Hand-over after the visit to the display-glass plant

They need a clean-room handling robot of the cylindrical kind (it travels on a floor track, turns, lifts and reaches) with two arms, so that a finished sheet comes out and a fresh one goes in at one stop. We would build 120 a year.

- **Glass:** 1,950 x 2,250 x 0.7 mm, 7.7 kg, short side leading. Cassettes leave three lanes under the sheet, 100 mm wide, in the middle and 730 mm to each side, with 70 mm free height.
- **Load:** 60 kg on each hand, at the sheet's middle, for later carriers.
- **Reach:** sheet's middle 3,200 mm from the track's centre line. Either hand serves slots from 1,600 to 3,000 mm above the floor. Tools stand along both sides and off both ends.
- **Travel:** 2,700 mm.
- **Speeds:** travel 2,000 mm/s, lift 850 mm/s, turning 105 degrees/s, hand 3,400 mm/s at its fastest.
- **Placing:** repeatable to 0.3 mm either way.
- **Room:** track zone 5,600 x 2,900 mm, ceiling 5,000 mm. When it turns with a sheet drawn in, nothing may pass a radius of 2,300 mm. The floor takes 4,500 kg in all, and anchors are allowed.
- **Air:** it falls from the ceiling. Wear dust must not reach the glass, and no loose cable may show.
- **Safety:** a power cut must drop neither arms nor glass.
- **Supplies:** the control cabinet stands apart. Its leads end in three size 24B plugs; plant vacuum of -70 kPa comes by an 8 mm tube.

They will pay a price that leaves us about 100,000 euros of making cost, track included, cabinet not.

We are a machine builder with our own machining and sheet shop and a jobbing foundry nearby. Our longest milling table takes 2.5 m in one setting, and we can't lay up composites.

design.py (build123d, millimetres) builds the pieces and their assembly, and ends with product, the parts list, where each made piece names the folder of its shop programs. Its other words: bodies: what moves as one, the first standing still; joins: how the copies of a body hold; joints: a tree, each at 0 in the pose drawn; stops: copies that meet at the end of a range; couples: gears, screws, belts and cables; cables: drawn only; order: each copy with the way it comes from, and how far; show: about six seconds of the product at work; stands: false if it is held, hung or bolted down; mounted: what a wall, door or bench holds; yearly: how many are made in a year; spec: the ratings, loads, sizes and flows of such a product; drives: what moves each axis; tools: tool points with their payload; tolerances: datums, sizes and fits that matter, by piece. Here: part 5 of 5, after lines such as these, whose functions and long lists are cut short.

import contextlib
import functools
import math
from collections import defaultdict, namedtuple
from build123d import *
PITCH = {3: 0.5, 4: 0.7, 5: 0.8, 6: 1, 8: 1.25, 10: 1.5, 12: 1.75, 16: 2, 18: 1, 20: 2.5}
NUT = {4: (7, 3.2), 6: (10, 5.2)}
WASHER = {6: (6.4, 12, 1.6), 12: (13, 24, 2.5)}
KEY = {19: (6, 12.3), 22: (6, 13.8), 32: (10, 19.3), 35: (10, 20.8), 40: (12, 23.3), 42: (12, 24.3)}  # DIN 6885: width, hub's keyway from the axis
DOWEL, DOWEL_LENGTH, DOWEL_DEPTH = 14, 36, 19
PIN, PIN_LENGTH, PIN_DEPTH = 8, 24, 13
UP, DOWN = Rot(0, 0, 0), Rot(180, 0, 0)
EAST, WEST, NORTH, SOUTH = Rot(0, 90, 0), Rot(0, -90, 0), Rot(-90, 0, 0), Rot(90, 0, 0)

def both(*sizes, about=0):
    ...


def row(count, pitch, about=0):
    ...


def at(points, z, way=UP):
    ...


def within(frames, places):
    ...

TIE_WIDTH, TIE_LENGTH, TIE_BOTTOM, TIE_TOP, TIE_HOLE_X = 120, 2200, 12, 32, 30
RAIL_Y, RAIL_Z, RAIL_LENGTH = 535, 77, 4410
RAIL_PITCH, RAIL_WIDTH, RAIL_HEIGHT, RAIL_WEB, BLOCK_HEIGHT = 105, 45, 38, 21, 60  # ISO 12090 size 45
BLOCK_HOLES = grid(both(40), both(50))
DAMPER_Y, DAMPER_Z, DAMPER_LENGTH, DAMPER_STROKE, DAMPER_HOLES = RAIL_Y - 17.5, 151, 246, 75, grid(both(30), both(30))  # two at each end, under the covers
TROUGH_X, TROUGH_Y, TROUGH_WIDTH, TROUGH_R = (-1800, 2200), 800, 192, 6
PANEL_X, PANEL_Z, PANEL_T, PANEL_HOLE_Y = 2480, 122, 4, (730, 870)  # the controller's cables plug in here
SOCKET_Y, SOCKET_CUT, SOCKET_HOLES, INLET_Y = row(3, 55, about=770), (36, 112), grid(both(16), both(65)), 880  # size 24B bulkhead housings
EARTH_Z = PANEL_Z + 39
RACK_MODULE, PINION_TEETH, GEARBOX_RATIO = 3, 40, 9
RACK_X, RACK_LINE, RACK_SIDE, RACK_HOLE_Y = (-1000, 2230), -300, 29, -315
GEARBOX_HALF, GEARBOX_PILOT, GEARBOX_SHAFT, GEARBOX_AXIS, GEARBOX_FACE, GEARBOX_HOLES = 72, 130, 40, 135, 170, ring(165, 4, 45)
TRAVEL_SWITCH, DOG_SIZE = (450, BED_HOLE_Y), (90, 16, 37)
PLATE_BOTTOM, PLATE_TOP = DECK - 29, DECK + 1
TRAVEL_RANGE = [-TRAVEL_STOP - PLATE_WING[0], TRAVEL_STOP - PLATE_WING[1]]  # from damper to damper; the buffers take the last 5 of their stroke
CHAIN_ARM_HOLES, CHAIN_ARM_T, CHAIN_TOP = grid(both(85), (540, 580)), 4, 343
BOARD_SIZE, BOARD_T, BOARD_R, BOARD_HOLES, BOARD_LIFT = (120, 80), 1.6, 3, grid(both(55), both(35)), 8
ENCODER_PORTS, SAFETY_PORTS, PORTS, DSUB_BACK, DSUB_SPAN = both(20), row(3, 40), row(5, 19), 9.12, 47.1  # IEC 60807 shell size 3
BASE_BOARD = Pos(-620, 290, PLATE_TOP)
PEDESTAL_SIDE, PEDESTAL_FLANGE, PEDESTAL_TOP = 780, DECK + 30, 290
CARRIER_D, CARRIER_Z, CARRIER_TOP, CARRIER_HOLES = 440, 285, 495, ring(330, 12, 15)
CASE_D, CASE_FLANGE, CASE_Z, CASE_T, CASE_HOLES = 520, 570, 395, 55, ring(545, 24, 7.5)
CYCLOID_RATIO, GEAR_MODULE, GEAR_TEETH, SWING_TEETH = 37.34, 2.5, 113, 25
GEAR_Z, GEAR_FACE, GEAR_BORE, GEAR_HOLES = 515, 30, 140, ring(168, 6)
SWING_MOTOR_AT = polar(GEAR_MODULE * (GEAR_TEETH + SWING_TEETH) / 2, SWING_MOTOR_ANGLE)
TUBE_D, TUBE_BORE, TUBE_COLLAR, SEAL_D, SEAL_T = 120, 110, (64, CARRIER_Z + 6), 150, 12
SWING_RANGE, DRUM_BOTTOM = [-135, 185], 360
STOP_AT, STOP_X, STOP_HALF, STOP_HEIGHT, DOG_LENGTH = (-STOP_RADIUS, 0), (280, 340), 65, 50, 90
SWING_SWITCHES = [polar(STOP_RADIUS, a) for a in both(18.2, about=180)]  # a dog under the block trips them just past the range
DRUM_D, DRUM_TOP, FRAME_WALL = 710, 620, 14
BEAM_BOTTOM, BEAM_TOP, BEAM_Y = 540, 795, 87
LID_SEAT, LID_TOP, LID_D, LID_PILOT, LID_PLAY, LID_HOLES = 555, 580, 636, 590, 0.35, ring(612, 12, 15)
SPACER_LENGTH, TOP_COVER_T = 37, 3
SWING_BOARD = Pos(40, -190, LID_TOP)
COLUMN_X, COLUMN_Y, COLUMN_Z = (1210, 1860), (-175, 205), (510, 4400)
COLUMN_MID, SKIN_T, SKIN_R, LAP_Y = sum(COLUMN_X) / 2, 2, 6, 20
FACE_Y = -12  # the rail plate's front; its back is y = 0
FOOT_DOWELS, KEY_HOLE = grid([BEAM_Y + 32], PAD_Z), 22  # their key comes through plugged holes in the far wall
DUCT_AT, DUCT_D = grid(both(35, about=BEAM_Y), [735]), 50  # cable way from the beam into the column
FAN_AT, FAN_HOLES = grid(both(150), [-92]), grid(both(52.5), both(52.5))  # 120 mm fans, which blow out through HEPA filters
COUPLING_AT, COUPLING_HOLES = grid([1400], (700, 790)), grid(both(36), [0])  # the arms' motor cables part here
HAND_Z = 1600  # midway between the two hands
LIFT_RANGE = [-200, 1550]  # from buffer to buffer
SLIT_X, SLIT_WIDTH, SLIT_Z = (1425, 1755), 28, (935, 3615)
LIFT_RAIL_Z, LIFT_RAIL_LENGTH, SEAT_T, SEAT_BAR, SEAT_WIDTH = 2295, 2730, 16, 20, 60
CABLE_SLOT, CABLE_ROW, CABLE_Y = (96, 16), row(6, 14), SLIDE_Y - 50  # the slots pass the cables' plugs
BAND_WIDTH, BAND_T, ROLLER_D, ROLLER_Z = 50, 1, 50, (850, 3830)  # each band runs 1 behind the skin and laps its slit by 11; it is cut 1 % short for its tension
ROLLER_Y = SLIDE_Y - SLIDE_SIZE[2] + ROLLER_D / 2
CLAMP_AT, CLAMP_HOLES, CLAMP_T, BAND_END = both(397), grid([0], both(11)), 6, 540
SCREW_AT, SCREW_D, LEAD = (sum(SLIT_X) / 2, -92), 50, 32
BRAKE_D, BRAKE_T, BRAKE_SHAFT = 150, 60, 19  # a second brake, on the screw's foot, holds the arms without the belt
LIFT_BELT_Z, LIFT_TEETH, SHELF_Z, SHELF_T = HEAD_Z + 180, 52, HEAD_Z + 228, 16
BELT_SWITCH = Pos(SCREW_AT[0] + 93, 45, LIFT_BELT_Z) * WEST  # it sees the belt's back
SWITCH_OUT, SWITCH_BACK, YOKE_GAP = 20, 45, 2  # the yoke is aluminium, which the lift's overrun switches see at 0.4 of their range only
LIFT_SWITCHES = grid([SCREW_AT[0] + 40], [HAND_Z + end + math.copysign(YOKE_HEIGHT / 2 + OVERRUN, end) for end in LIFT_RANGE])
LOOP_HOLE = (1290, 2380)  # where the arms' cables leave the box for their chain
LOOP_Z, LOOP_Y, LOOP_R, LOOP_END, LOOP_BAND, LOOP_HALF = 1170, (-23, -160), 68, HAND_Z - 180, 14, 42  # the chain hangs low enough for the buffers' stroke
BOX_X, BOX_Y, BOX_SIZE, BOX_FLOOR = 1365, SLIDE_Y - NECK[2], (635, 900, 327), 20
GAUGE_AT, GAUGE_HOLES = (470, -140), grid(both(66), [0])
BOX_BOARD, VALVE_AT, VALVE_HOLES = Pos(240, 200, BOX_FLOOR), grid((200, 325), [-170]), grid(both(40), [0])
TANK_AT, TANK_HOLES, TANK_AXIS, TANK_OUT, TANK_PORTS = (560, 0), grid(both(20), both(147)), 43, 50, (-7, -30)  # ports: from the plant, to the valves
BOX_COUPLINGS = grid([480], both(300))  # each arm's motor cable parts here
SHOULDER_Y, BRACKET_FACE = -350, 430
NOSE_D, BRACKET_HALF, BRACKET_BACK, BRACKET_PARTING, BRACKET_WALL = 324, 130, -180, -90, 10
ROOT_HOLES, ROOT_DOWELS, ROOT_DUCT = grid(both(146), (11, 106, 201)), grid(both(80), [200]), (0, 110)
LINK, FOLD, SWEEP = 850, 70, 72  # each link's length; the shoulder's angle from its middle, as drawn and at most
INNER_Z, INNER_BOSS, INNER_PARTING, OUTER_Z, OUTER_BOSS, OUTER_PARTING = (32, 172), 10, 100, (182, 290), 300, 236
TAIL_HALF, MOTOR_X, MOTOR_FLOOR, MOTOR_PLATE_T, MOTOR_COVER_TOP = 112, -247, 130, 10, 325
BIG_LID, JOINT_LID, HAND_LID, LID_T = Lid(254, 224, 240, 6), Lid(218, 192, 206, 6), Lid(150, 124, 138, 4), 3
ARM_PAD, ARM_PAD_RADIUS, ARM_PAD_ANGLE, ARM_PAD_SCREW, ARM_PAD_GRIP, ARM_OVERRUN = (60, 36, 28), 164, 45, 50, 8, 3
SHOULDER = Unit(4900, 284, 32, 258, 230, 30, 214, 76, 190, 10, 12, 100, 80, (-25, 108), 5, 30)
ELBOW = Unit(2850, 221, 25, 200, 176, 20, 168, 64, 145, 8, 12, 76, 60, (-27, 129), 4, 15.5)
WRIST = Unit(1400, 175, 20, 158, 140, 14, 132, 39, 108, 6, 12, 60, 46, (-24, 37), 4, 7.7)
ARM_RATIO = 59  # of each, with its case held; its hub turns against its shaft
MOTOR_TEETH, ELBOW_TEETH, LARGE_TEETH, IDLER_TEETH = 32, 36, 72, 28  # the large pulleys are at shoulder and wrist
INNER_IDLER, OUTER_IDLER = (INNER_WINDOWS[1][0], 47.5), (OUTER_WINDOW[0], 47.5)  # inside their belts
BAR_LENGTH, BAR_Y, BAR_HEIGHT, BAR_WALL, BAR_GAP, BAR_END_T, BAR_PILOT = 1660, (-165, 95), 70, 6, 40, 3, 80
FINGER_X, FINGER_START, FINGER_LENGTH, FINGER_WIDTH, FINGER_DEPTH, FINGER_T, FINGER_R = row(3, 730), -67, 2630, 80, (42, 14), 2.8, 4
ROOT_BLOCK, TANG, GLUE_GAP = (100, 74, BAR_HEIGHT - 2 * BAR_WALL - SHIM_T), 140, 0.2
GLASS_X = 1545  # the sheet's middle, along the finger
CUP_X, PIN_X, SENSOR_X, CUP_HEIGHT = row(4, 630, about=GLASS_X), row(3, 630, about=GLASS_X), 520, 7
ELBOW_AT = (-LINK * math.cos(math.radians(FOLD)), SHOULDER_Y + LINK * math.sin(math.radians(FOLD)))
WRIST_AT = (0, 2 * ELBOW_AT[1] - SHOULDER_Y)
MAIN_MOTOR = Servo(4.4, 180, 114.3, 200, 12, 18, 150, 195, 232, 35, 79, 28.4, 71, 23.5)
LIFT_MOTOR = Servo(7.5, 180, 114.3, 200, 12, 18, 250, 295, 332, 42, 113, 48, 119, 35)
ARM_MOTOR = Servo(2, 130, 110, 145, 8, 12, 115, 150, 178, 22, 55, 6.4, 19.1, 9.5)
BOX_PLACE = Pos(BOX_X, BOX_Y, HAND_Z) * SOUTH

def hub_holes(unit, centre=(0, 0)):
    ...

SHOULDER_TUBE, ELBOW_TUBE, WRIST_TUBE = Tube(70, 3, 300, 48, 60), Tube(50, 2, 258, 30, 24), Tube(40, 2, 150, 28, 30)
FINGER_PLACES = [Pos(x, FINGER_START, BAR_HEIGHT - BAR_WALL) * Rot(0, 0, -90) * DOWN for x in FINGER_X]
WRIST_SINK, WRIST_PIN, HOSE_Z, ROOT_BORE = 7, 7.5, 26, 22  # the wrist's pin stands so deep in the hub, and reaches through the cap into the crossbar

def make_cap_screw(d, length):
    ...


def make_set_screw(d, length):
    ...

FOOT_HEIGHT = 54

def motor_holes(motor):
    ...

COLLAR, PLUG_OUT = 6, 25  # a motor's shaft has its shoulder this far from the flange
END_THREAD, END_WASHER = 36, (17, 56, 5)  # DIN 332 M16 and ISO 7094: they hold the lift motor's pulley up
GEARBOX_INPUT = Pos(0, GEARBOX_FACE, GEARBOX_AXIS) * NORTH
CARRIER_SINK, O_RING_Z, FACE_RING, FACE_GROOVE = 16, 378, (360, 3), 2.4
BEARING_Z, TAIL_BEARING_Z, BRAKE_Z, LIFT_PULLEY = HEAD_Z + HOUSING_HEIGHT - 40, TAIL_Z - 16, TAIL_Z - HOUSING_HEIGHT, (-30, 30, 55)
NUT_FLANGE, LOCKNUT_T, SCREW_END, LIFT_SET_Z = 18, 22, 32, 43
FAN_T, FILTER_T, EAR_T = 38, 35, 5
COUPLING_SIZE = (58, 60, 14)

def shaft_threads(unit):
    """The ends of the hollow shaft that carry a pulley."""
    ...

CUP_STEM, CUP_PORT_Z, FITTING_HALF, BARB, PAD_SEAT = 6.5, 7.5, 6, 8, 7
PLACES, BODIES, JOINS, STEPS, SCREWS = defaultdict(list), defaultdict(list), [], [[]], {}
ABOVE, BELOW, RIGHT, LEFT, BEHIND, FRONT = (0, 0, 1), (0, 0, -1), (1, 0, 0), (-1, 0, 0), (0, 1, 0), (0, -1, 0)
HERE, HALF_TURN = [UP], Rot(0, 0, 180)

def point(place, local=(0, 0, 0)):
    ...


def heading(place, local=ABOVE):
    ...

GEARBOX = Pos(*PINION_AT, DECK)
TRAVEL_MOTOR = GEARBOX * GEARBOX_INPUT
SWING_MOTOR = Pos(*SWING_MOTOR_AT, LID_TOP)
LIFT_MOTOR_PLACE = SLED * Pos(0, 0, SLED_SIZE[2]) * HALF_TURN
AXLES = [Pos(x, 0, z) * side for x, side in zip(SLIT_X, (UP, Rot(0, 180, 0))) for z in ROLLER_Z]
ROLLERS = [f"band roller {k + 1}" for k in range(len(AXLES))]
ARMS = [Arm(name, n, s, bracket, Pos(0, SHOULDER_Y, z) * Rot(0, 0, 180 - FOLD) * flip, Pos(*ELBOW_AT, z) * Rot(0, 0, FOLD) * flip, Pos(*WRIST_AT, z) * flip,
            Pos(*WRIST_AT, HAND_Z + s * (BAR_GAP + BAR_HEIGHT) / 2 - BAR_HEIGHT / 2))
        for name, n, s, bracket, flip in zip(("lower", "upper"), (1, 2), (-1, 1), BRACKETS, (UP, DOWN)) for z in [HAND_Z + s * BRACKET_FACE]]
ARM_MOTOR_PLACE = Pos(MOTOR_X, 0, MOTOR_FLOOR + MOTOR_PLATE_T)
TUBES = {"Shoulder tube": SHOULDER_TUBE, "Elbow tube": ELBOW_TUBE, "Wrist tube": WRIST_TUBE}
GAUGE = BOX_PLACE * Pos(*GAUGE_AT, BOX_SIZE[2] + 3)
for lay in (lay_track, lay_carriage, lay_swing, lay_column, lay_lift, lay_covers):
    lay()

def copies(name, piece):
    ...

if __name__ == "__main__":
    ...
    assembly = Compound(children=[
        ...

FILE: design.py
        *copies("Cap screw M16x50", make_cap_screw(16, 50)),  # Cap screw M16x50
        *copies("Cap screw M16x65", make_cap_screw(16, 65)),  # Cap screw M16x65
        *copies("Cap screw M16x80", make_cap_screw(16, 80)),  # Cap screw M16x80
        *copies("Cap screw M16x220", make_cap_screw(16, 220)),  # Cap screw M16x220
        *copies("Set screw M6x6", make_set_screw(6, 6)),  # Set screw M6x6
        *copies("Set screw M6x10", make_set_screw(6, 10)),  # Set screw M6x10
        *copies("Set screw M8x12", make_set_screw(8, 12)),  # Set screw M8x12
        *copies("Set screw M8x16", make_set_screw(8, 16)),  # Set screw M8x16
        *copies("Set screw M10x40", make_set_screw(10, 40)),  # Set screw M10x40
    ])


# Product

S235, STAINLESS, IRON, GEAR_STEEL, GALVANISED = "mild steel S235", "stainless steel 304", "cast iron", "case-hardening steel 16MnCr5", "galvanised steel DX51D"
CAST_ALLOY, BAR_ALLOY, SHEET_ALLOY, ACETAL = "aluminium A356", "aluminium 6061-T6", "aluminium 5052-H32", "acetal (POM)"
GREY, BLACK, BLACKENED = "#b4b6b2 paint", "black paint", "blackened steel"
MADE = {
    (S235, BLACK): ["Cross plate", "Track beam", "Damper holder", "Rack bed", "Travel dog", "End member", "Buffer block", "Floor pan", "Plug panel", "Run plate", "Chain arm", "Cover rib", "Chain bracket"],
    (S235, BLACKENED): ["Head housing", "Tail housing", "Bearing retainer", "Motor plate", "Motor sled", "Jack block", "Stop block"],
    (S235, GREY): ["Gear lid", "Column shell", "Rail plate", "Column web", "Motor shelf", "Switch lug", "Cap lug", "Foot pad", "Rail seat", "Housing pad", "Roller post", "Strut plate", "Strut tube", "Slot cover"],
    (GALVANISED, "zinc steel"): ["Chain trough"],
    (STAINLESS, "stainless steel"): ["Track cover", "Cover end", "Plug end", "Carriage hood", "Travel hood", "Shoulder shim", "Elbow shim", "Wrist shim", "Wrist block shim", "Root shim", "Strut shim"],
    ("steel C45", BLACKENED): ["Swing tube"],
    ("structural steel S355", BLACKENED): ["Stop pin"],
    (GEAR_STEEL, "steel"): ["Travel pinion", "Centre gear", "Swing pinion"],
    (IRON, GREY): ["Pedestal"],
    ("ductile iron", GREY): ["Swing frame"],
    (CAST_ALLOY, GREY): ["Swing motor cover", "Lift carriage", "Bracket", "Inner link", "Outer link", "Arm motor cover"],
    (SHEET_ALLOY, GREY): ["Beam lid", "Drum cover", "Column skin", "Column floor", "Column cap", "Column hatch", "Carriage cover", "Shoulder lid", "Joint lid", "Hand hole lid"],
    (BAR_ALLOY, GREY): ["Skin rib", "Shoulder tube", "Elbow tube", "Wrist tube", "Wrist cap"],
    (BAR_ALLOY, "aluminium"): ["Slide bar", "Band clamp", "Nut yoke", "Wrist block", "Finger root", "Shoulder pulley", "Elbow pulley", "Wrist pulley", "Motor pulley"],
    (SHEET_ALLOY, "aluminium"): ["Elbow flange", "Wrist flange", "Motor flange"],
    (BAR_ALLOY, BLACK): ["Lower crossbar", "Upper crossbar"],
    (SHEET_ALLOY, BLACK): ["Crossbar end"],
    (ACETAL, "black plastic"): ["Band roller"],
    ("FR4", "green plastic"): ["Junction board"],
}


def threads(places, d, length, male=False, pitch=None):
    return [{"male": male, "d": d, "pitch": pitch or PITCH[d], "from": point(place), "to": point(place, (0, 0, -length))} for place in places]


def bought(name, grams, material="steel", finish=None, **more):
    return {"bought": name, "grams": grams, "material": material, "finish": finish or material, **more}


def unit(name, parts):
    """parts: {piece: (grams, material, finish, threads)}"""
    return {piece: bought(name, grams, material, finish, **({"threads": holes} if holes else {})) for piece, (grams, material, finish, holes) in parts.items()}


def servo(name, sizes):
    shares = {"stator": (0.6, "aluminium", BLACK), "rotor": (0.25, "steel", None), "brake": (0.13, "steel", BLACK), "encoder": (0.02, "aluminium", "red paint")}
    return unit(f"AC servo motor {sizes.kw} kW 200 V, {sizes.rated} N m, with 24 V spring-applied brake and absolute encoder",
                {f"{name} {part}": (round(1000 * share * sizes.kg), material, finish, None) for part, (share, material, finish) in shares.items()})


def cycloid_unit(name, sizes):
    parts = {"case": (0.35, None), "hub": (0.53, threads(at(hub_holes(sizes), sizes.hub_top), sizes.screw, 2.75 * sizes.screw)),
             "shaft": (0.12, threads(shaft_threads(sizes), sizes.pulley_screw, 15))}
    return unit(f"hollow-shaft cycloidal reducer {sizes.flange} across, {ARM_RATIO}:1, sealed, with main bearings for {sizes.moment} N m",
                {f"{name} reducer {part}": (round(1000 * share * sizes.kg), "steel", None, holes) for part, (share, holes) in parts.items()})


def spacer(d, length, grams):
    return bought(f"hexagon spacer M{d} x {length}, male-female", grams, "steel", "zinc steel", threads=threads(HERE, d, 2 * d, True) + threads([Pos(0, 0, length)], d, 2 * d))


def lift_pulley(shaft, flanges):
    return bought(f"timing pulley {LIFT_TEETH}-8M-50 {flanges} flanges, bore {shaft} with keyway", 2300, "aluminium", threads=threads([Pos(40, 0, LIFT_SET_Z) * EAST], 8, 40 - KEY[shaft][1]))


def safety_switch(name):
    return bought(f"{name}, M18x1, two channels, PL d, 24 V 30 mA", 90, "brass", "nickel", threads=threads(HERE, 18, SWITCH_BACK, True))


PIECES = {
    **{name: {"folder": name.lower().replace(" ", "_").replace("-", "_"), "material": material, "finish": finish} for (material, finish), names in MADE.items() for name in names},
    **{name: {"bought": standard, "finish": "stainless steel" if "7380" in standard else BLACKENED} for name, standard in SCREWS.items()},
    **{f"Nut M{d}": {"bought": f"ISO4032 M{d}"} for d in NUT},
    **{f"Washer M{d}": {"bought": f"ISO7089 M{d}"} for d in WASHER},
    "Dowel": {"bought": f"ISO2338 {DOWEL}x{DOWEL_LENGTH}"},
    "O-ring": {"bought": "ORING 512x5"},
    "Face O-ring": {"bought": "ORING {}x{}".format(*FACE_RING)},
    "Locating pin": {"bought": f"ISO2338 {PIN}x{PIN_LENGTH}"},
    "Finger": bought(f"glass fork of high-modulus carbon fibre, 280 GPa, tapered box {FINGER_WIDTH} x {FINGER_DEPTH[0]} x {FINGER_LENGTH - ROOT_BLOCK[0]}", 2400, "carbon fibre", "black plastic"),
    "Vacuum cup": bought("bellows suction cup 36 for glass, FKM with a PEEK ring, M5 with seal", 9, "rubber FKM", "black plastic", threads=threads(HERE, 5, CUP_STEM, True)),
    **{f"Cup {kind}": bought(f"barbed {kind} for 4 mm hose, M5, with a valve that shuts an uncovered cup", 8, "brass", "nickel", threads=threads([Pos(0, 0, FINGER_T) * DOWN], 5, 6)) for kind in ("tee", "elbow")},
    "Support pad": bought("push-in bumper 14 x 7 for a 7 hole", 1.5, "rubber FKM", "black rubber"),
    "Blanking plug": bought(f"snap-in blanking plug {KEY_HOLE}", 1.5, "LDPE", "#b4b6b2 plastic"),
    **{name.replace("tube", "bush"): bought(f"push-in cable grommet for tube {tube.d} x {tube.wall}", 6, "TPU", "black plastic") for name, tube in TUBES.items()},
    "Levelling foot": bought("bolt-down levelling foot M20 with lock nut, plate 260 x 90 for two M16 anchors", 2300, "steel", "zinc steel", threads=threads([Pos(0, 0, FOOT_HEIGHT)], 20, FOOT_HEIGHT - TIE_TOP, True)),
    "Damper": bought(f"hydraulic safety damper 45 x {DAMPER_STROKE}, 3500 J, rear flange", 2200, "steel", BLACKENED),
    "Travel rail": bought(f"linear guide rail size 45 x {RAIL_LENGTH}, black chrome", 45900, "steel", BLACKENED),
    "Lift rail": bought(f"linear guide rail size 45 x {LIFT_RAIL_LENGTH}, black chrome", 28400, "steel", BLACKENED),
    "Guide block": bought("linear guide ball block size 45, flange type, with wipers and lubricator", 2800, threads=threads(at(BLOCK_HOLES, BLOCK_HEIGHT), 12, BLOCK_HEIGHT - RAIL_HEIGHT)),
    "Rack": bought(f"ground rack module {RACK_MODULE}, hardened, {RACK_X[1] - RACK_X[0]} long", 18700, "steel", BLACKENED),
    "Travel buffer": bought("urethane buffer 50 x 90, stud M10", 220, "TPU", "#c9b83c plastic", threads=threads(HERE, 10, 17.5, True)),
    "Lift buffer": bought("urethane buffer 35 x 75, stud M8", 100, "TPU", "#c9b83c plastic", threads=threads(HERE, 8, 14, True)),
    "Arm buffer": bought("urethane buffer block {} x {} x {}, 95 Shore A, with a steel collar for M5".format(*ARM_PAD), 75, "TPU", "#b4b6b2 plastic"),
    "Stop sleeve": bought("urethane buffer sleeve 50 x 74 x 54", 150, "TPU", "#c9b83c plastic"),
    "Spacer M6": spacer(6, SPACER_LENGTH, 25),
    "Swing dog": spacer(10, DOG_LENGTH, 155),
    "Drain plug": bought("hexagon socket screw plug M16 with sealant", 20, "steel", "zinc steel", threads=threads(HERE, 16, 16, True)),
    "Grease nipple": bought("grease nipple DIN 71412 A M6", 3, "steel", "zinc steel", threads=threads(HERE, 6, 5.5, True)),
    "Breather": bought("relief vent M6 with filter, 0.1 bar", 7, "brass", "nickel", threads=threads(HERE, 6, 5.5, True)),
    "Board spacer": spacer(3, BOARD_LIFT, 2),
    "Socket": bought("bulkhead connector size 24B, keyed, six module places, contacts to 200 A 500 V", 340, "aluminium", "dark grey paint"),
    "Motor coupling": bought("keyed flat motor connector, plug and socket, 4 poles 50 A and 2 poles 10 A", 70, "PA6", "black plastic"),
    "Vacuum inlet": bought("push-in bulkhead union M18x1 for 8 mm tube", 45, "brass", "nickel", threads=threads(HERE, 18, 18, True)),
    "Earth stud": bought("earth stud M6 with lock washer and ring lug", 12, "brass", "nickel", threads=threads(HERE, 6, 12, True)),
    "Tie bar": bought("strain relief clamp bar with seven cable ties", 20, "PA6", "black plastic"),
    "Proximity switch": safety_switch("inductive safety switch, off at metal within 8"),
    "Belt switch": safety_switch("photoelectric safety switch, on at a belt within 10"),
    "Lip seal": bought(f"radial shaft seal {TUBE_D} x {SEAL_D} x {SEAL_T}", 120, "rubber NBR", "black rubber"),
    "Shoulder screw": bought("shoulder screw ISO 7379 12 x 60, M10", 78, "steel", BLACKENED, threads=threads(HERE, 10, 16, True)),
    "Seal band": bought("punched end of a polyurethane flat belt 50 x 1", 10, "TPU", "#c4c6c2 plastic"),
    "Bearing locknut": bought("precision bearing locknut M40x1.5", 300, "steel", BLACKENED, threads=threads([Pos(0, 0, LOCKNUT_T)], 40, LOCKNUT_T, pitch=1.5)),
    "Screw pulley": lift_pulley(SCREW_END, "with"),
    "Lift motor pulley": lift_pulley(LIFT_MOTOR.shaft, "without"),
    "End washer": bought("large washer ISO 7094 M16", 88, "steel", "zinc steel"),
    "Lift belt": bought("timing belt 800-8M-50", 230, "rubber CR", "black rubber"),
    **dict.fromkeys(("Inner belt", "Outer belt"), bought("timing belt 2136-8M-20", 240, "rubber CR", "black rubber")),
    "Motor belt": bought("timing belt 920-8M-20", 105, "rubber CR", "black rubber"),
    "Fan": bought("fan 120 x 38, 24 V 9 W", 330, "PBT-GF30", "black plastic"),
    "Fan filter": bought("HEPA H13 filter cassette 120", 140, "ABS", "black plastic"),
    "Vacuum valve": bought("latching 3/2 vacuum valve 24 V 2 W with vacuum switch", 320, "aluminium"),
    "Vacuum gauge": bought("two-channel digital vacuum gauge 24 V 1 W", 210, "ABS", "black plastic"),
    "Vacuum tank": bought("vacuum tank 1 l on a foot plate, with a check valve in its inlet, for 8 mm hose", 900, "aluminium"),
    "Glass sensor": bought("reflective glass sensor 24 V 15 mA", 6, "ABS", "black plastic"),
    **servo("Main motor", MAIN_MOTOR), **servo("Lift motor", LIFT_MOTOR), **servo("Arm motor", ARM_MOTOR),
    **cycloid_unit("Shoulder", SHOULDER), **cycloid_unit("Elbow", ELBOW), **cycloid_unit("Wrist", WRIST),
    **unit(f"right-angle planetary gearbox size 140, {GEARBOX_RATIO}:1", {
        "Gearbox case": (16000, "aluminium", "dark grey paint", threads(at(GEARBOX_HOLES, 0, DOWN), 10, 20) + threads(within([GEARBOX_INPUT], at(motor_holes(MAIN_MOTOR), 0)), 12, 22)),
        "Gearbox output": (5500, "steel", None, None), "Gearbox input": (2500, "steel", None, None)}),
    **unit(f"hollow cycloidal reducer size 500, {CYCLOID_RATIO}:1, with main bearings and seal", {
        "Reducer carrier": (98000, "steel", None, None), "Reducer case": (52000, "steel", BLACKENED, None),
        "Reducer input": (10000, "steel", None, threads(at(GEAR_HOLES, GEAR_Z), 8, GEAR_Z - CARRIER_TOP - 1))}),
    **unit(f"ground ball screw {SCREW_D} x {LEAD} with flanged nut and lubricator, ends machined", {
        "Ball screw": (31000, "steel", None, threads([Pos(0, 0, BEARING_Z + 66)], 40, 27, True, 1.5)), "Ball nut": (4200, "steel", None, None)}),
    **unit("angular contact ball screw support bearing 40 x 90 x 20", {"Thrust inner ring": (270, "steel", None, None), "Thrust outer ring": (400, "steel", None, None)}),
    **unit("sealed deep groove ball bearing 25 x 52 x 15 (6205)", {"Tail inner ring": (55, "steel", None, None), "Tail outer ring": (75, "steel", None, None)}),
    **unit("spring-applied safety brake 80 N m, 24 V 45 W, bore 19", {"Screw brake": (6200, "steel", BLACK, None), "Screw brake rotor": (700, "steel", None, None)}),
    **unit(f"flanged idler pulley {IDLER_TEETH}-8M-30 on sealed ball bearings, M10", {"Idler stud": (130, "steel", None, threads([DOWN], 10, 22)), "Idler roller": (380, "aluminium", None, None)}),
}
PIECES["Lift motor rotor"]["threads"] = threads([Pos(0, 0, -LIFT_MOTOR.reach) * DOWN], 16, END_THREAD)


def joint(name, on, place, moves=None, kind="hinge", axis=ABOVE, **more):
    return {"name": name, "type": kind, "on": on, "moves": moves or name, "at": point(place), "axis": heading(place, axis), **more}


def couple(follows, drive, between, **more):
    return {"follows": follows, "drive": drive, "between": between, **more}


def drive(name, motor_name, n, sizes, gain, speed):
    """gain: the joint's newtons or newton metres for one newton metre of the motor, after losses."""
    return {"joint": name, "by": [f"{motor_name} stator-{n}", f"{motor_name} rotor-{n}"], "rated": round(sizes.rated * gain), "peak": round(sizes.peak * gain), "speed": speed, "brake": True}


PINION_RADIUS = RACK_MODULE * PINION_TEETH / 2
JOINTS = [
    joint("travel", "track", Pos(0, 0, RAIL_Z), "carriage", "slide", RIGHT, range=TRAVEL_RANGE),
    joint("travel pinion", "carriage", GEARBOX),
    joint("travel rotor", "carriage", TRAVEL_MOTOR),
    joint("swing", "carriage", Pos(0, 0, CASE_Z), range=SWING_RANGE),
    joint("centre gear", "swing", Pos(0, 0, GEAR_Z)),
    joint("swing rotor", "swing", SWING_MOTOR),
    joint("lift", "swing", Pos(*SCREW_AT, HAND_Z), kind="slide", range=LIFT_RANGE),
    joint("lift screw", "swing", Pos(*SCREW_AT, BEARING_Z)),
    joint("lift rotor", "swing", LIFT_MOTOR_PLACE),
    *[joint(roller, "swing", axle * Pos(0, ROLLER_Y, 0), axis=RIGHT) for roller, axle in zip(ROLLERS, AXLES)],
]
COUPLES = [
    couple("travel pinion", "travel", ["Travel pinion-1", "Rack-1"], ratio=-math.degrees(1 / PINION_RADIUS)),
    couple("travel rotor", "travel pinion", ["Gearbox input-1", "Gearbox output-1"], ratio=GEARBOX_RATIO, unit=True),
    couple("centre gear", "swing", ["Reducer input-1", "Reducer carrier-1"], ratio=-CYCLOID_RATIO, unit=True),
    couple("swing rotor", "centre gear", ["Swing pinion-1", "Centre gear-1"], ratio=-GEAR_TEETH / SWING_TEETH),
    couple("lift screw", "lift", ["Ball screw-1", "Ball nut-1"], ratio=-360 / LEAD, unit=True),
    couple("lift rotor", "lift screw", ["Lift motor pulley-1", "Screw pulley-1"], belt="Lift belt-1"),
]
DRIVES = [
    drive("travel", "Main motor", 1, MAIN_MOTOR, 0.92 * GEARBOX_RATIO * 1000 / PINION_RADIUS, 2000),
    drive("swing", "Main motor", 2, MAIN_MOTOR, 0.78 * CYCLOID_RATIO * GEAR_TEETH / SWING_TEETH, 105),
    drive("lift", "Lift motor", 1, LIFT_MOTOR, 0.88 * math.tau * 1000 / LEAD, 850),
]
for arm in ARMS:  # shoulder, elbow and wrist turn 1 : -2 : 1, so the hand runs straight
    a, n, level = arm.name, arm.n, Pos(0, 0, arm.inner.position.Z)
    inner, outer, first, second = f"{a} inner link", f"{a} outer link", 2 * n - 1, 2 * n
    axes = [Pos(*centre, 0) * level for centre in ((0, SHOULDER_Y), ELBOW_AT, WRIST_AT)]
    beside = lambda frame, centre: Pos(*point(frame, (*centre, 0)))
    JOINTS += [
        joint(f"{a} shoulder", "lift", axes[0], inner, range=[FOLD - SWEEP, FOLD + SWEEP]),
        joint(f"{a} shoulder shaft", inner, axes[0]),
        joint(f"{a} rotor", inner, beside(arm.inner, (MOTOR_X, 0))),
        joint(f"{a} inner idler", inner, beside(arm.inner, INNER_IDLER)),
        joint(f"{a} elbow shaft", inner, axes[1]),
        joint(f"{a} elbow", inner, axes[1], outer),
        joint(f"{a} outer idler", outer, beside(arm.outer, OUTER_IDLER)),
        joint(f"{a} wrist shaft", outer, axes[2]),
        joint(f"{a} wrist", outer, axes[2], f"{a} hand"),
    ]
    COUPLES += [
        couple(f"{a} shoulder shaft", f"{a} shoulder", [f"Shoulder reducer shaft-{n}", f"Shoulder reducer hub-{n}"], ratio=-ARM_RATIO - 1, unit=True),
        couple(f"{a} rotor", f"{a} shoulder shaft", [f"Motor pulley-{n}", f"Shoulder pulley-{second}"], belt=f"Motor belt-{n}"),
        couple(f"{a} elbow shaft", f"{a} shoulder shaft", [f"Elbow pulley-{second}", f"Shoulder pulley-{first}"], belt=f"Inner belt-{n}"),
        couple(f"{a} inner idler", f"{a} shoulder shaft", [f"Idler roller-{first}", f"Shoulder pulley-{first}"], belt=f"Inner belt-{n}"),
        couple(f"{a} elbow", f"{a} elbow shaft", [f"Elbow reducer case-{n}", f"Elbow reducer shaft-{n}"], ratio=1 / (ARM_RATIO + 1), unit=True),
        couple(f"{a} wrist shaft", f"{a} elbow shaft", [f"Wrist pulley-{n}", f"Elbow pulley-{first}"], belt=f"Outer belt-{n}"),
        couple(f"{a} outer idler", f"{a} elbow shaft", [f"Idler roller-{second}", f"Elbow pulley-{first}"], belt=f"Outer belt-{n}"),
        couple(f"{a} wrist", f"{a} wrist shaft", [f"Wrist reducer hub-{n}", f"Wrist reducer shaft-{n}"], ratio=-1 / (ARM_RATIO + 1), unit=True),
    ]
    DRIVES.append(drive(f"{a} shoulder", "Arm motor", n, ARM_MOTOR, 0.7 * (ARM_RATIO + 1) * LARGE_TEETH / MOTOR_TEETH, 130))

# Electrics; amplifiers, safety relays and supplies are in the controller's cabinet, which is left out
#   Rails: 200 V three-phase from five amplifiers; 24 V 8 A for the brakes; 24 V 3 A for boards, sensors, valves and fans; on each junction board
#          5 V 1 A from a converter for the encoders, and 3 V from a lithium cell that keeps their turn counts; vacuum of -70 kPa from the plant
#   Lift motor: 55 A rated, 130 A peak, brake 1.1 A; screw brake 1.9 A; its own amplifier and two brake outputs, by socket 2 (200 A contacts) and a 4G10 + 4 x 1 cable
#   Travel and swing motors: 33 A rated, 84 A peak, brake 0.9 A; each on its own amplifier and brake output, by socket 3 (100 A contacts) and a 4G4 + 2 x 1 cable
#   Arm motors: 12 A rated, 42 A peak, brake 0.5 A; each on its own amplifier and brake output, by socket 1 (70 A contacts) and a 4G1.5 + 2 x 0.5 cable;
#          in the lift's chain, between a coupling in the column and one in the lift carriage, that is a 4G1.5 and a brake lead of its own
#   Signal trunk, 25 cores from socket 1 through the three junction boards (12 cores to the last), carries 24 V, the encoders' pairs, the safety chains' returns
#   and an RS-485 bus, which the switch on board 3 terminates:
#     board 1, under the carriage hood: travel encoder; safety chain 1: travel overrun switch, two swing overrun switches
#     board 2, in the drum: swing and lift encoders, two fans; safety chain 2: two lift overrun switches, belt switch
#     board 3, in the lift carriage: both arm encoders, two vacuum valves with their switches, the gauge, and each hand's glass sensors
#   Each safety chain has two channels, which run in copper from 24 V through its three switches to a safety relay; the boards' controllers only read them
#   These relays, the stop buttons on cabinet and pendant and the cell's doors drop two contactors in series before the amplifiers, and all six brakes;
#   the valves latch and the tank keeps their vacuum, so the glass stays held. The overrun switches' edges are also the marks that travel, swing and lift are zeroed by
#   Each power cable's earth core bonds its motor's link to the stud on the plug panel
#   The motors are sealed; the lift motor stands in the fans' draught, the others give their heat through their flanges to the castings
#   Chain cables bend at 7.5 diameters or more; the swing's are torsion cables, laid untwisted at the middle of its range; hose and sensor lead plug in over each wrist
#   The two drag chains are drawn as their side bands, and the tees of hoses and sensor leads as plain branches


def on(body, *corners, frame=UP):
    """Corners of a cable's way that move with a body; a fourth number is a bend's own radius."""
    return [(body, (frame * Pos(*corner[:3])).position, corner[3:]) for corner in corners]


def cable(d, way, finish="black rubber"):
    """Straight runs between corners, which are rounded to 3.3 diameters."""
    runs = [(b[1] - a[1]).normalized() for a, b in zip(way, way[1:])]
    through = [(*way[0][:2], runs[0])]
    for (body, spot, radius), before, after in zip(way[1:], runs, runs[1:]):
        back = (*radius, 3.3 * d)[0] * math.tan(math.radians(before.get_angle(after)) / 2)
        through += [(body, spot - before * back, before), (body, spot + after * back, after)] if back > 1 else [(body, spot, after)]
    through.append((*way[-1][:2], runs[-1]))
    return {"d": d, "finish": finish, "through": [[body, [round(v, 1) for v in spot], [round(v, 3) for v in run]] for body, spot, run in through]}


PLUG_Z, PLUG_Y, TRUNK_X = BOARD_LIFT + 8, BOARD_SIZE[1] / 2, BOARD_SIZE[0] / 2
CHAIN_Z, CHAIN_X, CHAIN_R, SLOT_Z, UNDER_Z, DRUM_Z, TIED_Z = (46, CHAIN_TOP - 5), -1020, 145, 152, 92, LID_TOP + 18, BEAM_BOTTOM + FRAME_WALL + 19
HOSE, LEAD_GREY = "blue plastic", "grey plastic"
(LEFT_DUCT, DUCT_Z), (RIGHT_DUCT, _) = DUCT_AT


def travel_chain(lane, plug):
    """From the plug panel along the trough, round the drag chain's bend, and down into the run plate's slot."""
    y, (low, high) = TROUGH_Y + lane, CHAIN_Z
    return (on("track", (PANEL_X - 20, *plug), (2330, *plug), (2130, y, low), (CHAIN_X, y, low, CHAIN_R), (CHAIN_X, y, high, CHAIN_R))
            + on("carriage", (lane, y, high), (lane, 675, high), (lane, 585, SLOT_Z)))


def along_beam(y, duct):
    return on("swing", (240, y, DRUM_Z), (400, y, DRUM_Z), (530, y, TIED_Z), (680, y, TIED_Z), (1000, *duct))


def up_the_bore(lane, y, duct):
    return on("carriage", (lane, 15, SLOT_Z)) + on("swing", (0, y, DRUM_Z), (140, y, DRUM_Z)) + along_beam(y + 85, duct)


def lift_chain(k, *start):
    """Up the column, round the hanging chain's bend, and through the slide bar's neck."""
    x, z, riser = row(6, 12, about=LOOP_HOLE[0])[k], HAND_Z + CABLE_ROW[5 - k], 1310 + 16 * k
    return (on("swing", *start, (riser, 100, 960), (riser, 100, 1800), (x, 100, 2200), (x, 100, LOOP_HOLE[1]), (x, LOOP_Y[0], LOOP_HOLE[1]), *[(x, y, LOOP_Z, LOOP_R) for y in LOOP_Y])
            + on("lift", (x, LOOP_Y[1], LOOP_END), (x, CABLE_Y, LOOP_END + 80), (x, CABLE_Y, z), (SLIT_X[0], CABLE_Y, z), (SLIT_X[0], BOX_Y - 110, z)))


def seal_band(x):
    """From the slide bar's upper clamp up behind the slit, over the head roller, down through the bar's channel, under the foot roller, and up behind the slit to the lower clamp."""
    r = (ROLLER_D + BAND_T) / 2
    (front, back), low, high = both(r, about=ROLLER_Y), ROLLER_Z[0] - r, ROLLER_Z[1] + r
    turns = [(x, y, z, r - 0.2) for y, z in ((front, high), (back, high), (back, low), (front, low))]
    return on("lift", (x, front, HAND_Z + BAND_END)) + on("swing", *turns) + on("lift", (x, front, HAND_Z - BAND_END))


def in_box(*corners):
    return on("lift", *corners, frame=BOX_PLACE)


def port(body, place, x, side, *outs):
    """Into a board's plug, by points (x, distance from the edge, height) before it; the encoders' and the safety switches' plugs are on side +1."""
    return on(body, *[(u, side * (PLUG_Y + v), PLUG_Z + w) for u, v, w in (*outs, (x, 0, 0))], frame=place)


def to_shoulder(arm, y, z):
    """Through the bracket's root to the foot of the shoulder's tube; y, z: its place in the bundle."""
    duct, window = ROOT_DUCT[1] + z, BRACKET_BACK + SHOULDER_TUBE.window_z + z
    return on("lift", (BOX_X + 85, y, duct), (1250, y, duct), (850, y, window), (z, y, window), frame=arm.bracket)


def to_hand(arm, y):
    """From the shoulder's tube through both links, the elbow and the wrist."""
    elbow, wrist = INNER_BOSS + LID_T + ELBOW_TUBE.window_z, OUTER_Z[0] + LID_T + WRIST_TUBE.window_z
    return (on(f"{arm.name} inner link", (10, y, 145), (200, y, 145), (520, y - 20, 75), (640, y - 20, 49), (750, y, 49), (790, y, elbow), (LINK, y, elbow), frame=arm.inner)
            + on(f"{arm.name} outer link", (2, y, 280), (60, y, 280), (190, y - 20, 270), (330, y - 20, 250), (650, y, wrist), (LINK, y, wrist), frame=arm.outer))


def to_finger(arm, k, y, *end):
    """From the tee over the wrist through a finger's root."""
    hand, z = f"{arm.name} hand", BAR_HEIGHT - BAR_WALL - HOSE_Z
    across = [(FINGER_X[k] + y, 0, z)] if FINGER_X[k] else []
    return on(hand, (y, 0, z), *across, frame=arm.bar) + on(hand, (ROOT_BLOCK[0] + TANG + 10, -y, HOSE_Z), *end, frame=arm.bar * FINGER_PLACES[k])


def to_base_board(x, *start):
    return on("carriage", *start) + port("carriage", BASE_BOARD, x, 1, (x, -140, -70), (x, -140, 50), (x, 45, 50), (x, 45, 0))


def to_swing_board(k, x, side, *start):
    """A thin lead from the column, back along the beam."""
    y, duct = 10 + 7 * k, (RIGHT_DUCT - 4 + (-6, -6, 2, 2, 10, 10)[k], DUCT_Z + (16, -16, 18, -18, 16, -17)[k])
    out, turn = 25 + 6 * k, 140 + 6 * k
    return on("swing", *start, (start[-1][0], *duct)) + along_beam(y, duct)[::-1] + on("swing", (SWING_BOARD.position.X + turn, y, DRUM_Z)) + port("swing", SWING_BOARD, x, side, (turn, out, 0), (x, out, 0))


def plug(place, sizes, encoder=False, out=0, y=0, z=0):
    """The end of a motor's power or encoder plug."""
    x, level = (0.3 * sizes.side + 12, (sizes.brake + sizes.encoder) / 2) if encoder else (sizes.side / 2 - 3 + PLUG_OUT, sizes.stator - 25)
    return point(place, (x + out, y, level + z))


SIGNAL, LIFT_POWER, POWER = ([(y, PANEL_Z + z) for z in row(3, 30)] for y in SOCKET_Y)
DUCTS = {"hose": (LEFT_DUCT - 13, DUCT_Z), "lower": (LEFT_DUCT + 5, DUCT_Z - 10), "upper": (LEFT_DUCT + 5, DUCT_Z + 10), "lift": (RIGHT_DUCT + 12, DUCT_Z - 2), "trunk": (RIGHT_DUCT - 13, DUCT_Z)}
BOX_PORTS, VALVE_Z = BOX_PLACE * BOX_BOARD, BOX_FLOOR + 25
travel_plug, swing_plug, lift_plug = (functools.partial(plug, place, sizes) for place, sizes in ((TRAVEL_MOTOR, MAIN_MOTOR), (SWING_MOTOR, MAIN_MOTOR), (LIFT_MOTOR_PLACE, LIFT_MOTOR)))

CABLES = [
    # Protective earth from the last socket to the frame
    cable(5, on("track", *[(PANEL_X - back, y, EARTH_Z) for back, y in ((20, SOCKET_Y[2]), (45, SOCKET_Y[2]), (45, INLET_Y), (12, INLET_Y))]), "green plastic"),
    # Motor power
    cable(14, travel_chain(51, POWER[0]) + on("carriage", (51, 380, SLOT_Z), (51, 300, UNDER_Z), (51, 220, UNDER_Z), (560, 220, UNDER_Z), (560, 220, 300),
                                              travel_plug(out=55, z=165), travel_plug(out=55), travel_plug())),
    cable(14, travel_chain(34, POWER[1]) + on("carriage", (34, 15, SLOT_Z)) + on("swing", (0, 32, DRUM_Z), (150, 32, DRUM_Z), (150, SWING_MOTOR_AT[1], DRUM_Z),
                                                                                         (*swing_plug(out=-11)[:2], DRUM_Z), swing_plug(out=-11, z=-17))),
    cable(19, travel_chain(17, LIFT_POWER[1]) + up_the_bore(17, 4, DUCTS["lift"]) + on("swing", (1400, *DUCTS["lift"]), lift_plug(out=78), lift_plug())),
    cable(6, on("swing", (1400, DUCTS["lift"][0], 830), (1630, 60, 830), (1630, SCREW_AT[1], 830), (1650, SCREW_AT[1], BRAKE_Z - BRAKE_T))),
    # Signal trunk
    cable(12, travel_chain(-51, SIGNAL[0]) + on("carriage", (-51, 380, SLOT_Z), (-51, 300, UNDER_Z), (-51, 150, UNDER_Z), (-725, 150, UNDER_Z))
          + on("carriage", (-105, -140, PLUG_Z), (-105, 0, PLUG_Z), (-TRUNK_X, 0, PLUG_Z), frame=BASE_BOARD), LEAD_GREY),
    cable(12, on("carriage", (TRUNK_X, 0, PLUG_Z), (110, 0, PLUG_Z), (110, -230, PLUG_Z), frame=BASE_BOARD) + on("carriage", (-510, 60, UNDER_Z), (-10, -25, UNDER_Z))
          + on("swing", (-28, -15, DRUM_Z)) + on("swing", (-130, 100, PLUG_Z), (-130, 0, PLUG_Z), (-TRUNK_X, 0, PLUG_Z), frame=SWING_BOARD), LEAD_GREY),
    cable(9, on("swing", (TRUNK_X, 0, PLUG_Z), (128, 0, PLUG_Z), (128, 298, PLUG_Z), frame=SWING_BOARD) + along_beam(108, DUCTS["trunk"]) + lift_chain(2, (1342, *DUCTS["trunk"]))
          + on("lift", (-130, -90, 90), (-130, 0, PLUG_Z), (-TRUNK_X, 0, PLUG_Z), frame=BOX_PORTS), LEAD_GREY),
    # Vacuum to the tank, and on to the two valves
    cable(8, travel_chain(-34, (INLET_Y, PANEL_Z)) + up_the_bore(-34, -42, DUCTS["hose"]) + lift_chain(3, (1290, *DUCTS["hose"]))
          + in_box((300, CABLE_ROW[2], 110), *[(x, TANK_PORTS[0], BOX_FLOOR + TANK_AXIS) for x in (400, TANK_AT[0] - TANK_OUT)]), HOSE),
    cable(8, in_box(*[(x, TANK_PORTS[1], BOX_FLOOR + TANK_AXIS) for x in (TANK_AT[0] - TANK_OUT, 440)],
                    (VALVE_AT[1][0], -90, VALVE_Z), (VALVE_AT[1][0], VALVE_AT[1][1] + 26, VALVE_Z)), HOSE),
    cable(8, in_box(*[(x, y + out, VALVE_Z + z) for (x, y), z, outs in zip(VALVE_AT, (0, 27), ((26, 65), (65, 26))) for out in outs]), HOSE),
    # Encoders of the main axes
    cable(7, on("carriage", travel_plug(True), travel_plug(True, 60), travel_plug(True, 60, z=105), (600, 248, 300), (600, 248, 120), (-480, 190, 120))
          + on("carriage", (85, -100, -46), (85, -100, 50), frame=BASE_BOARD) + port("carriage", BASE_BOARD, ENCODER_PORTS[1], 1, (85, 45, 33), (ENCODER_PORTS[1], 45, 0)), LEAD_GREY),
    cable(7, on("swing", swing_plug(True), swing_plug(True, 30, -44, -28), swing_plug(True, 30, -44, -185))
          + port("swing", SWING_BOARD, ENCODER_PORTS[0], 1, (ENCODER_PORTS[0] + 40, 70, 12), (ENCODER_PORTS[0], 30, 0)), LEAD_GREY),
    cable(7, to_swing_board(4, ENCODER_PORTS[1], 1, lift_plug(True), lift_plug(True, 94)), LEAD_GREY),

    # Safety switches, fans and gauge
    cable(5, to_base_board(SAFETY_PORTS[0], (*TRAVEL_SWITCH, PLATE_BOTTOM + SWITCH_BACK), (*TRAVEL_SWITCH, 200), (450, -60, 200), (520, 0, 200), (520, 0, 113), (-500, -60, 113)), LEAD_GREY),
    *[cable(5, to_base_board(x, (*spot, PEDESTAL_FLANGE - SWITCH_BACK), (*spot, 113)), LEAD_GREY) for x, spot in zip(SAFETY_PORTS[1:], SWING_SWITCHES)],
    *[cable(5, to_swing_board(k, SAFETY_PORTS[2 - k], 1, (x, FACE_Y + SWITCH_BACK, z), (x + 20 * k, 80, z)), LEAD_GREY) for k, (x, z) in enumerate(LIFT_SWITCHES)],
    cable(5, to_swing_board(5, SAFETY_PORTS[0], 1, *[point(BELT_SWITCH, (0, 0, -SWITCH_BACK - out)) for out in (0, 25)]), LEAD_GREY),
    *[cable(4, to_swing_board(2 + k, PORTS[2 - k], -1, (COLUMN_MID + x, y, COLUMN_Z[0] + 3 + FAN_T), (COLUMN_MID + x, y, 690), (SCREW_AT[0] + x / 5, y, 690), (SCREW_AT[0] + x / 5, 60, 690)), LEAD_GREY)
      for k, (x, y) in enumerate(FAN_AT)],
    cable(5, on("lift", (0, 0, -35), (0, 0, -150), frame=GAUGE) + port("lift", BOX_PORTS, PORTS[4], -1, (PORTS[4], 60, 0)), LEAD_GREY),
    # Seal bands, 50 wide, by their edges
    *[cable(BAND_T, seal_band(x), "#c4c6c2 plastic") for slit in SLIT_X for x in both((BAND_WIDTH - BAND_T) / 2, about=slit)],
    # Drag chains
    *[cable(24, on("track", (-50, y, CHAIN_Z[0]), *[(CHAIN_X, y, z, CHAIN_R) for z in CHAIN_Z]) + on("carriage", (-108, y, CHAIN_Z[1])), "black plastic") for y in both(74, about=TROUGH_Y)],
    *[cable(LOOP_BAND, on("swing", (x, LOOP_Y[0], LOOP_HOLE[1] - 60), *[(x, y, LOOP_Z, LOOP_R) for y in LOOP_Y]) + on("lift", (x, LOOP_Y[1], LOOP_END)), "black plastic") for x in both(LOOP_HALF, about=LOOP_HOLE[0])],
]
for arm, lane, y, lanes, feed, valve, low, high in zip(ARMS, (-17, 0), (-29, -15), ((4, 5), (1, 0)), SIGNAL[1:], VALVE_AT, COUPLING_AT, BOX_COUPLINGS):
    inner, hand, s, place = f"{arm.name} inner link", f"{arm.name} hand", arm.s, arm.inner * ARM_MOTOR_PLACE
    tail = lambda x, y: on(inner, (-10, y, 148), (-100, 2 * y, 148), (x, 2 * y, 148), frame=arm.inner)
    encoder, coil, eye = ENCODER_PORTS[arm.n - 1], PORTS[arm.n], PORTS[3 * arm.n - 3]
    half, level = COUPLING_SIZE[1] / 2, COUPLING_SIZE[2] / 2
    from_column = lambda aside: [(low[0] + half + out, level, low[1] + aside) for out in (0, 45 + aside)] + [(low[0] + half + 45 + aside, 100, low[1] + 70)]
    in_carriage = lambda way, aside: in_box(*[(high[0] + aside, high[1] + way * s * (half + out), BOX_FLOOR + level) for out in (0, 50)])
    tee = lambda y: on(hand, (y, 0, BAR_HEIGHT - BAR_WALL - HOSE_Z), frame=arm.bar)
    CABLES += [
        cable(11, travel_chain(lane, feed) + up_the_bore(lane, y, DUCTS[arm.name]) + on("swing", (1250, *DUCTS[arm.name]), (low[0] - half - 30, level, low[1]), (low[0] - half, level, low[1]))),
        *[cable(d, lift_chain(k, *from_column(aside)) + in_box((high[0] + aside, s * 60, 110)) + in_carriage(-1, aside)[::-1]) for d, k, aside in zip((9, 5), lanes, (-6, 8))],
        cable(11, in_carriage(1, 0) + in_box((high[0], high[1] + s * (half + 50), 165), (200, s * 325, 165)) + to_shoulder(arm, 9, -9)
              + tail(-173, 0) + on(inner, plug(place, ARM_MOTOR, out=-12, z=-17))),
        cable(7, port("lift", BOX_PORTS, encoder, 1, (encoder, 40, 140), (encoder, 40, 0))[::-1] + in_box((150, s * 200 + 20, 200)) + to_shoulder(arm, -9, -9)
              + tail(-168, 15) + on(inner, plug(place, ARM_MOTOR, True, 29, 30), plug(place, ARM_MOTOR, True)), LEAD_GREY),
        cable(8, in_box((valve[0], valve[1] - 26, VALVE_Z), (valve[0], -270, VALVE_Z), (valve[0], -270, 150)) + to_shoulder(arm, 9, 9) + to_hand(arm, 5) + tee(3.5), HOSE),
        cable(5, port("lift", BOX_PORTS, eye, -1, (eye, 40, 120), (eye, 40, 0))[::-1] + in_box((170, s * 260, 175)) + to_shoulder(arm, -9, 9) + to_hand(arm, -5) + tee(-3.5), LEAD_GREY),
        cable(5, in_box((valve[0] - 20, valve[1], BOX_FLOOR + 70), (valve[0] - 20, valve[1], 135)) + port("lift", BOX_PORTS, coil, -1, (coil, 140, 98), (coil, 60, 0)), LEAD_GREY),
        cable(4, in_box((valve[0], valve[1] - 26, VALVE_Z + 27), *[(valve[0], valve[1] - 55, z) for z in (VALVE_Z + 27, 220 + 15 * arm.n)],
                        *[(GAUGE_AT[0] + 30 * s, GAUGE_AT[1], z) for z in (220 + 15 * arm.n, BOX_SIZE[2] - 32)]), HOSE),
        *[cable(4, to_finger(arm, j, 3.5, (CUP_X[0] - 50, 0, CUP_PORT_Z), (CUP_X[0] - FITTING_HALF, 0, CUP_PORT_Z)), HOSE) for j in range(3)],
        *[cable(4, on(hand, (a + FITTING_HALF, 0, CUP_PORT_Z), (b - FITTING_HALF, 0, CUP_PORT_Z), frame=arm.bar * finger), HOSE) for finger in FINGER_PLACES for a, b in zip(CUP_X, CUP_X[1:])],
        *[cable(4, to_finger(arm, j, -3.5, (SENSOR_X - 60, 18, 14), (SENSOR_X, 18, 14)), LEAD_GREY) for j in range(3)],
    ]

product = {
    "name": "HD Hyundai HC225-B glass handling robot",
    "yearly": 120,
    "pieces": PIECES,
    "bodies": dict(BODIES),
    "joins": JOINS,
    "joints": JOINTS,
    "couples": COUPLES,
    "stops": [{"joint": "travel", "at": TRAVEL_RANGE[0], "between": ["Run plate-1", "Damper-3"]}, {"joint": "travel", "at": TRAVEL_RANGE[1], "between": ["Run plate-1", "Damper-1"]},
              {"joint": "lift", "at": LIFT_RANGE[0], "between": ["Nut yoke-1", "Lift buffer-5"]}, {"joint": "lift", "at": LIFT_RANGE[1], "between": ["Nut yoke-1", "Lift buffer-1"]}],
    "drives": DRIVES,
    "tools": [{"on": f"Finger-{3 * arm.n - 1}", "at": point(arm.bar * FINGER_PLACES[1], (GLASS_X, 0, -CUP_HEIGHT)), "payload_kg": 60} for arm in ARMS],
    "stands": False,
    "mounted": [f"Levelling foot-{k + 1}" for k in range(len(PLACES["Levelling foot"]))],  # by M16 anchors in the floor
    # Once the screws are tight, these dowel holes are reamed through one piece into the other
    "tolerances": {"together": [["Run plate", "Pedestal"], ["Slide bar", "Lift carriage"], ["Stop block", "Swing frame"], ["Lift carriage", "Bracket"],
                                ["Finger root", "Lower crossbar"], ["Finger root", "Upper crossbar"]]},
    "cables": CABLES,
    "order": STEPS[0],
    "show": [
        {"move": {"travel": -600, "swing": 0, "lift": 300}, "seconds": 0.7},
        {"move": {"lower shoulder": 140}, "seconds": 1.6},
        {"move": {"lift": 340}, "seconds": 0.2},
        {"move": {"lower shoulder": 0}, "seconds": 1.6},
        {"move": {"travel": 900, "swing": 180, "lift": 1200}, "seconds": 2.6},
        {"move": {"upper shoulder": 140}, "seconds": 1.6},
    ],
    "spec": {"grams": 3613000},
}
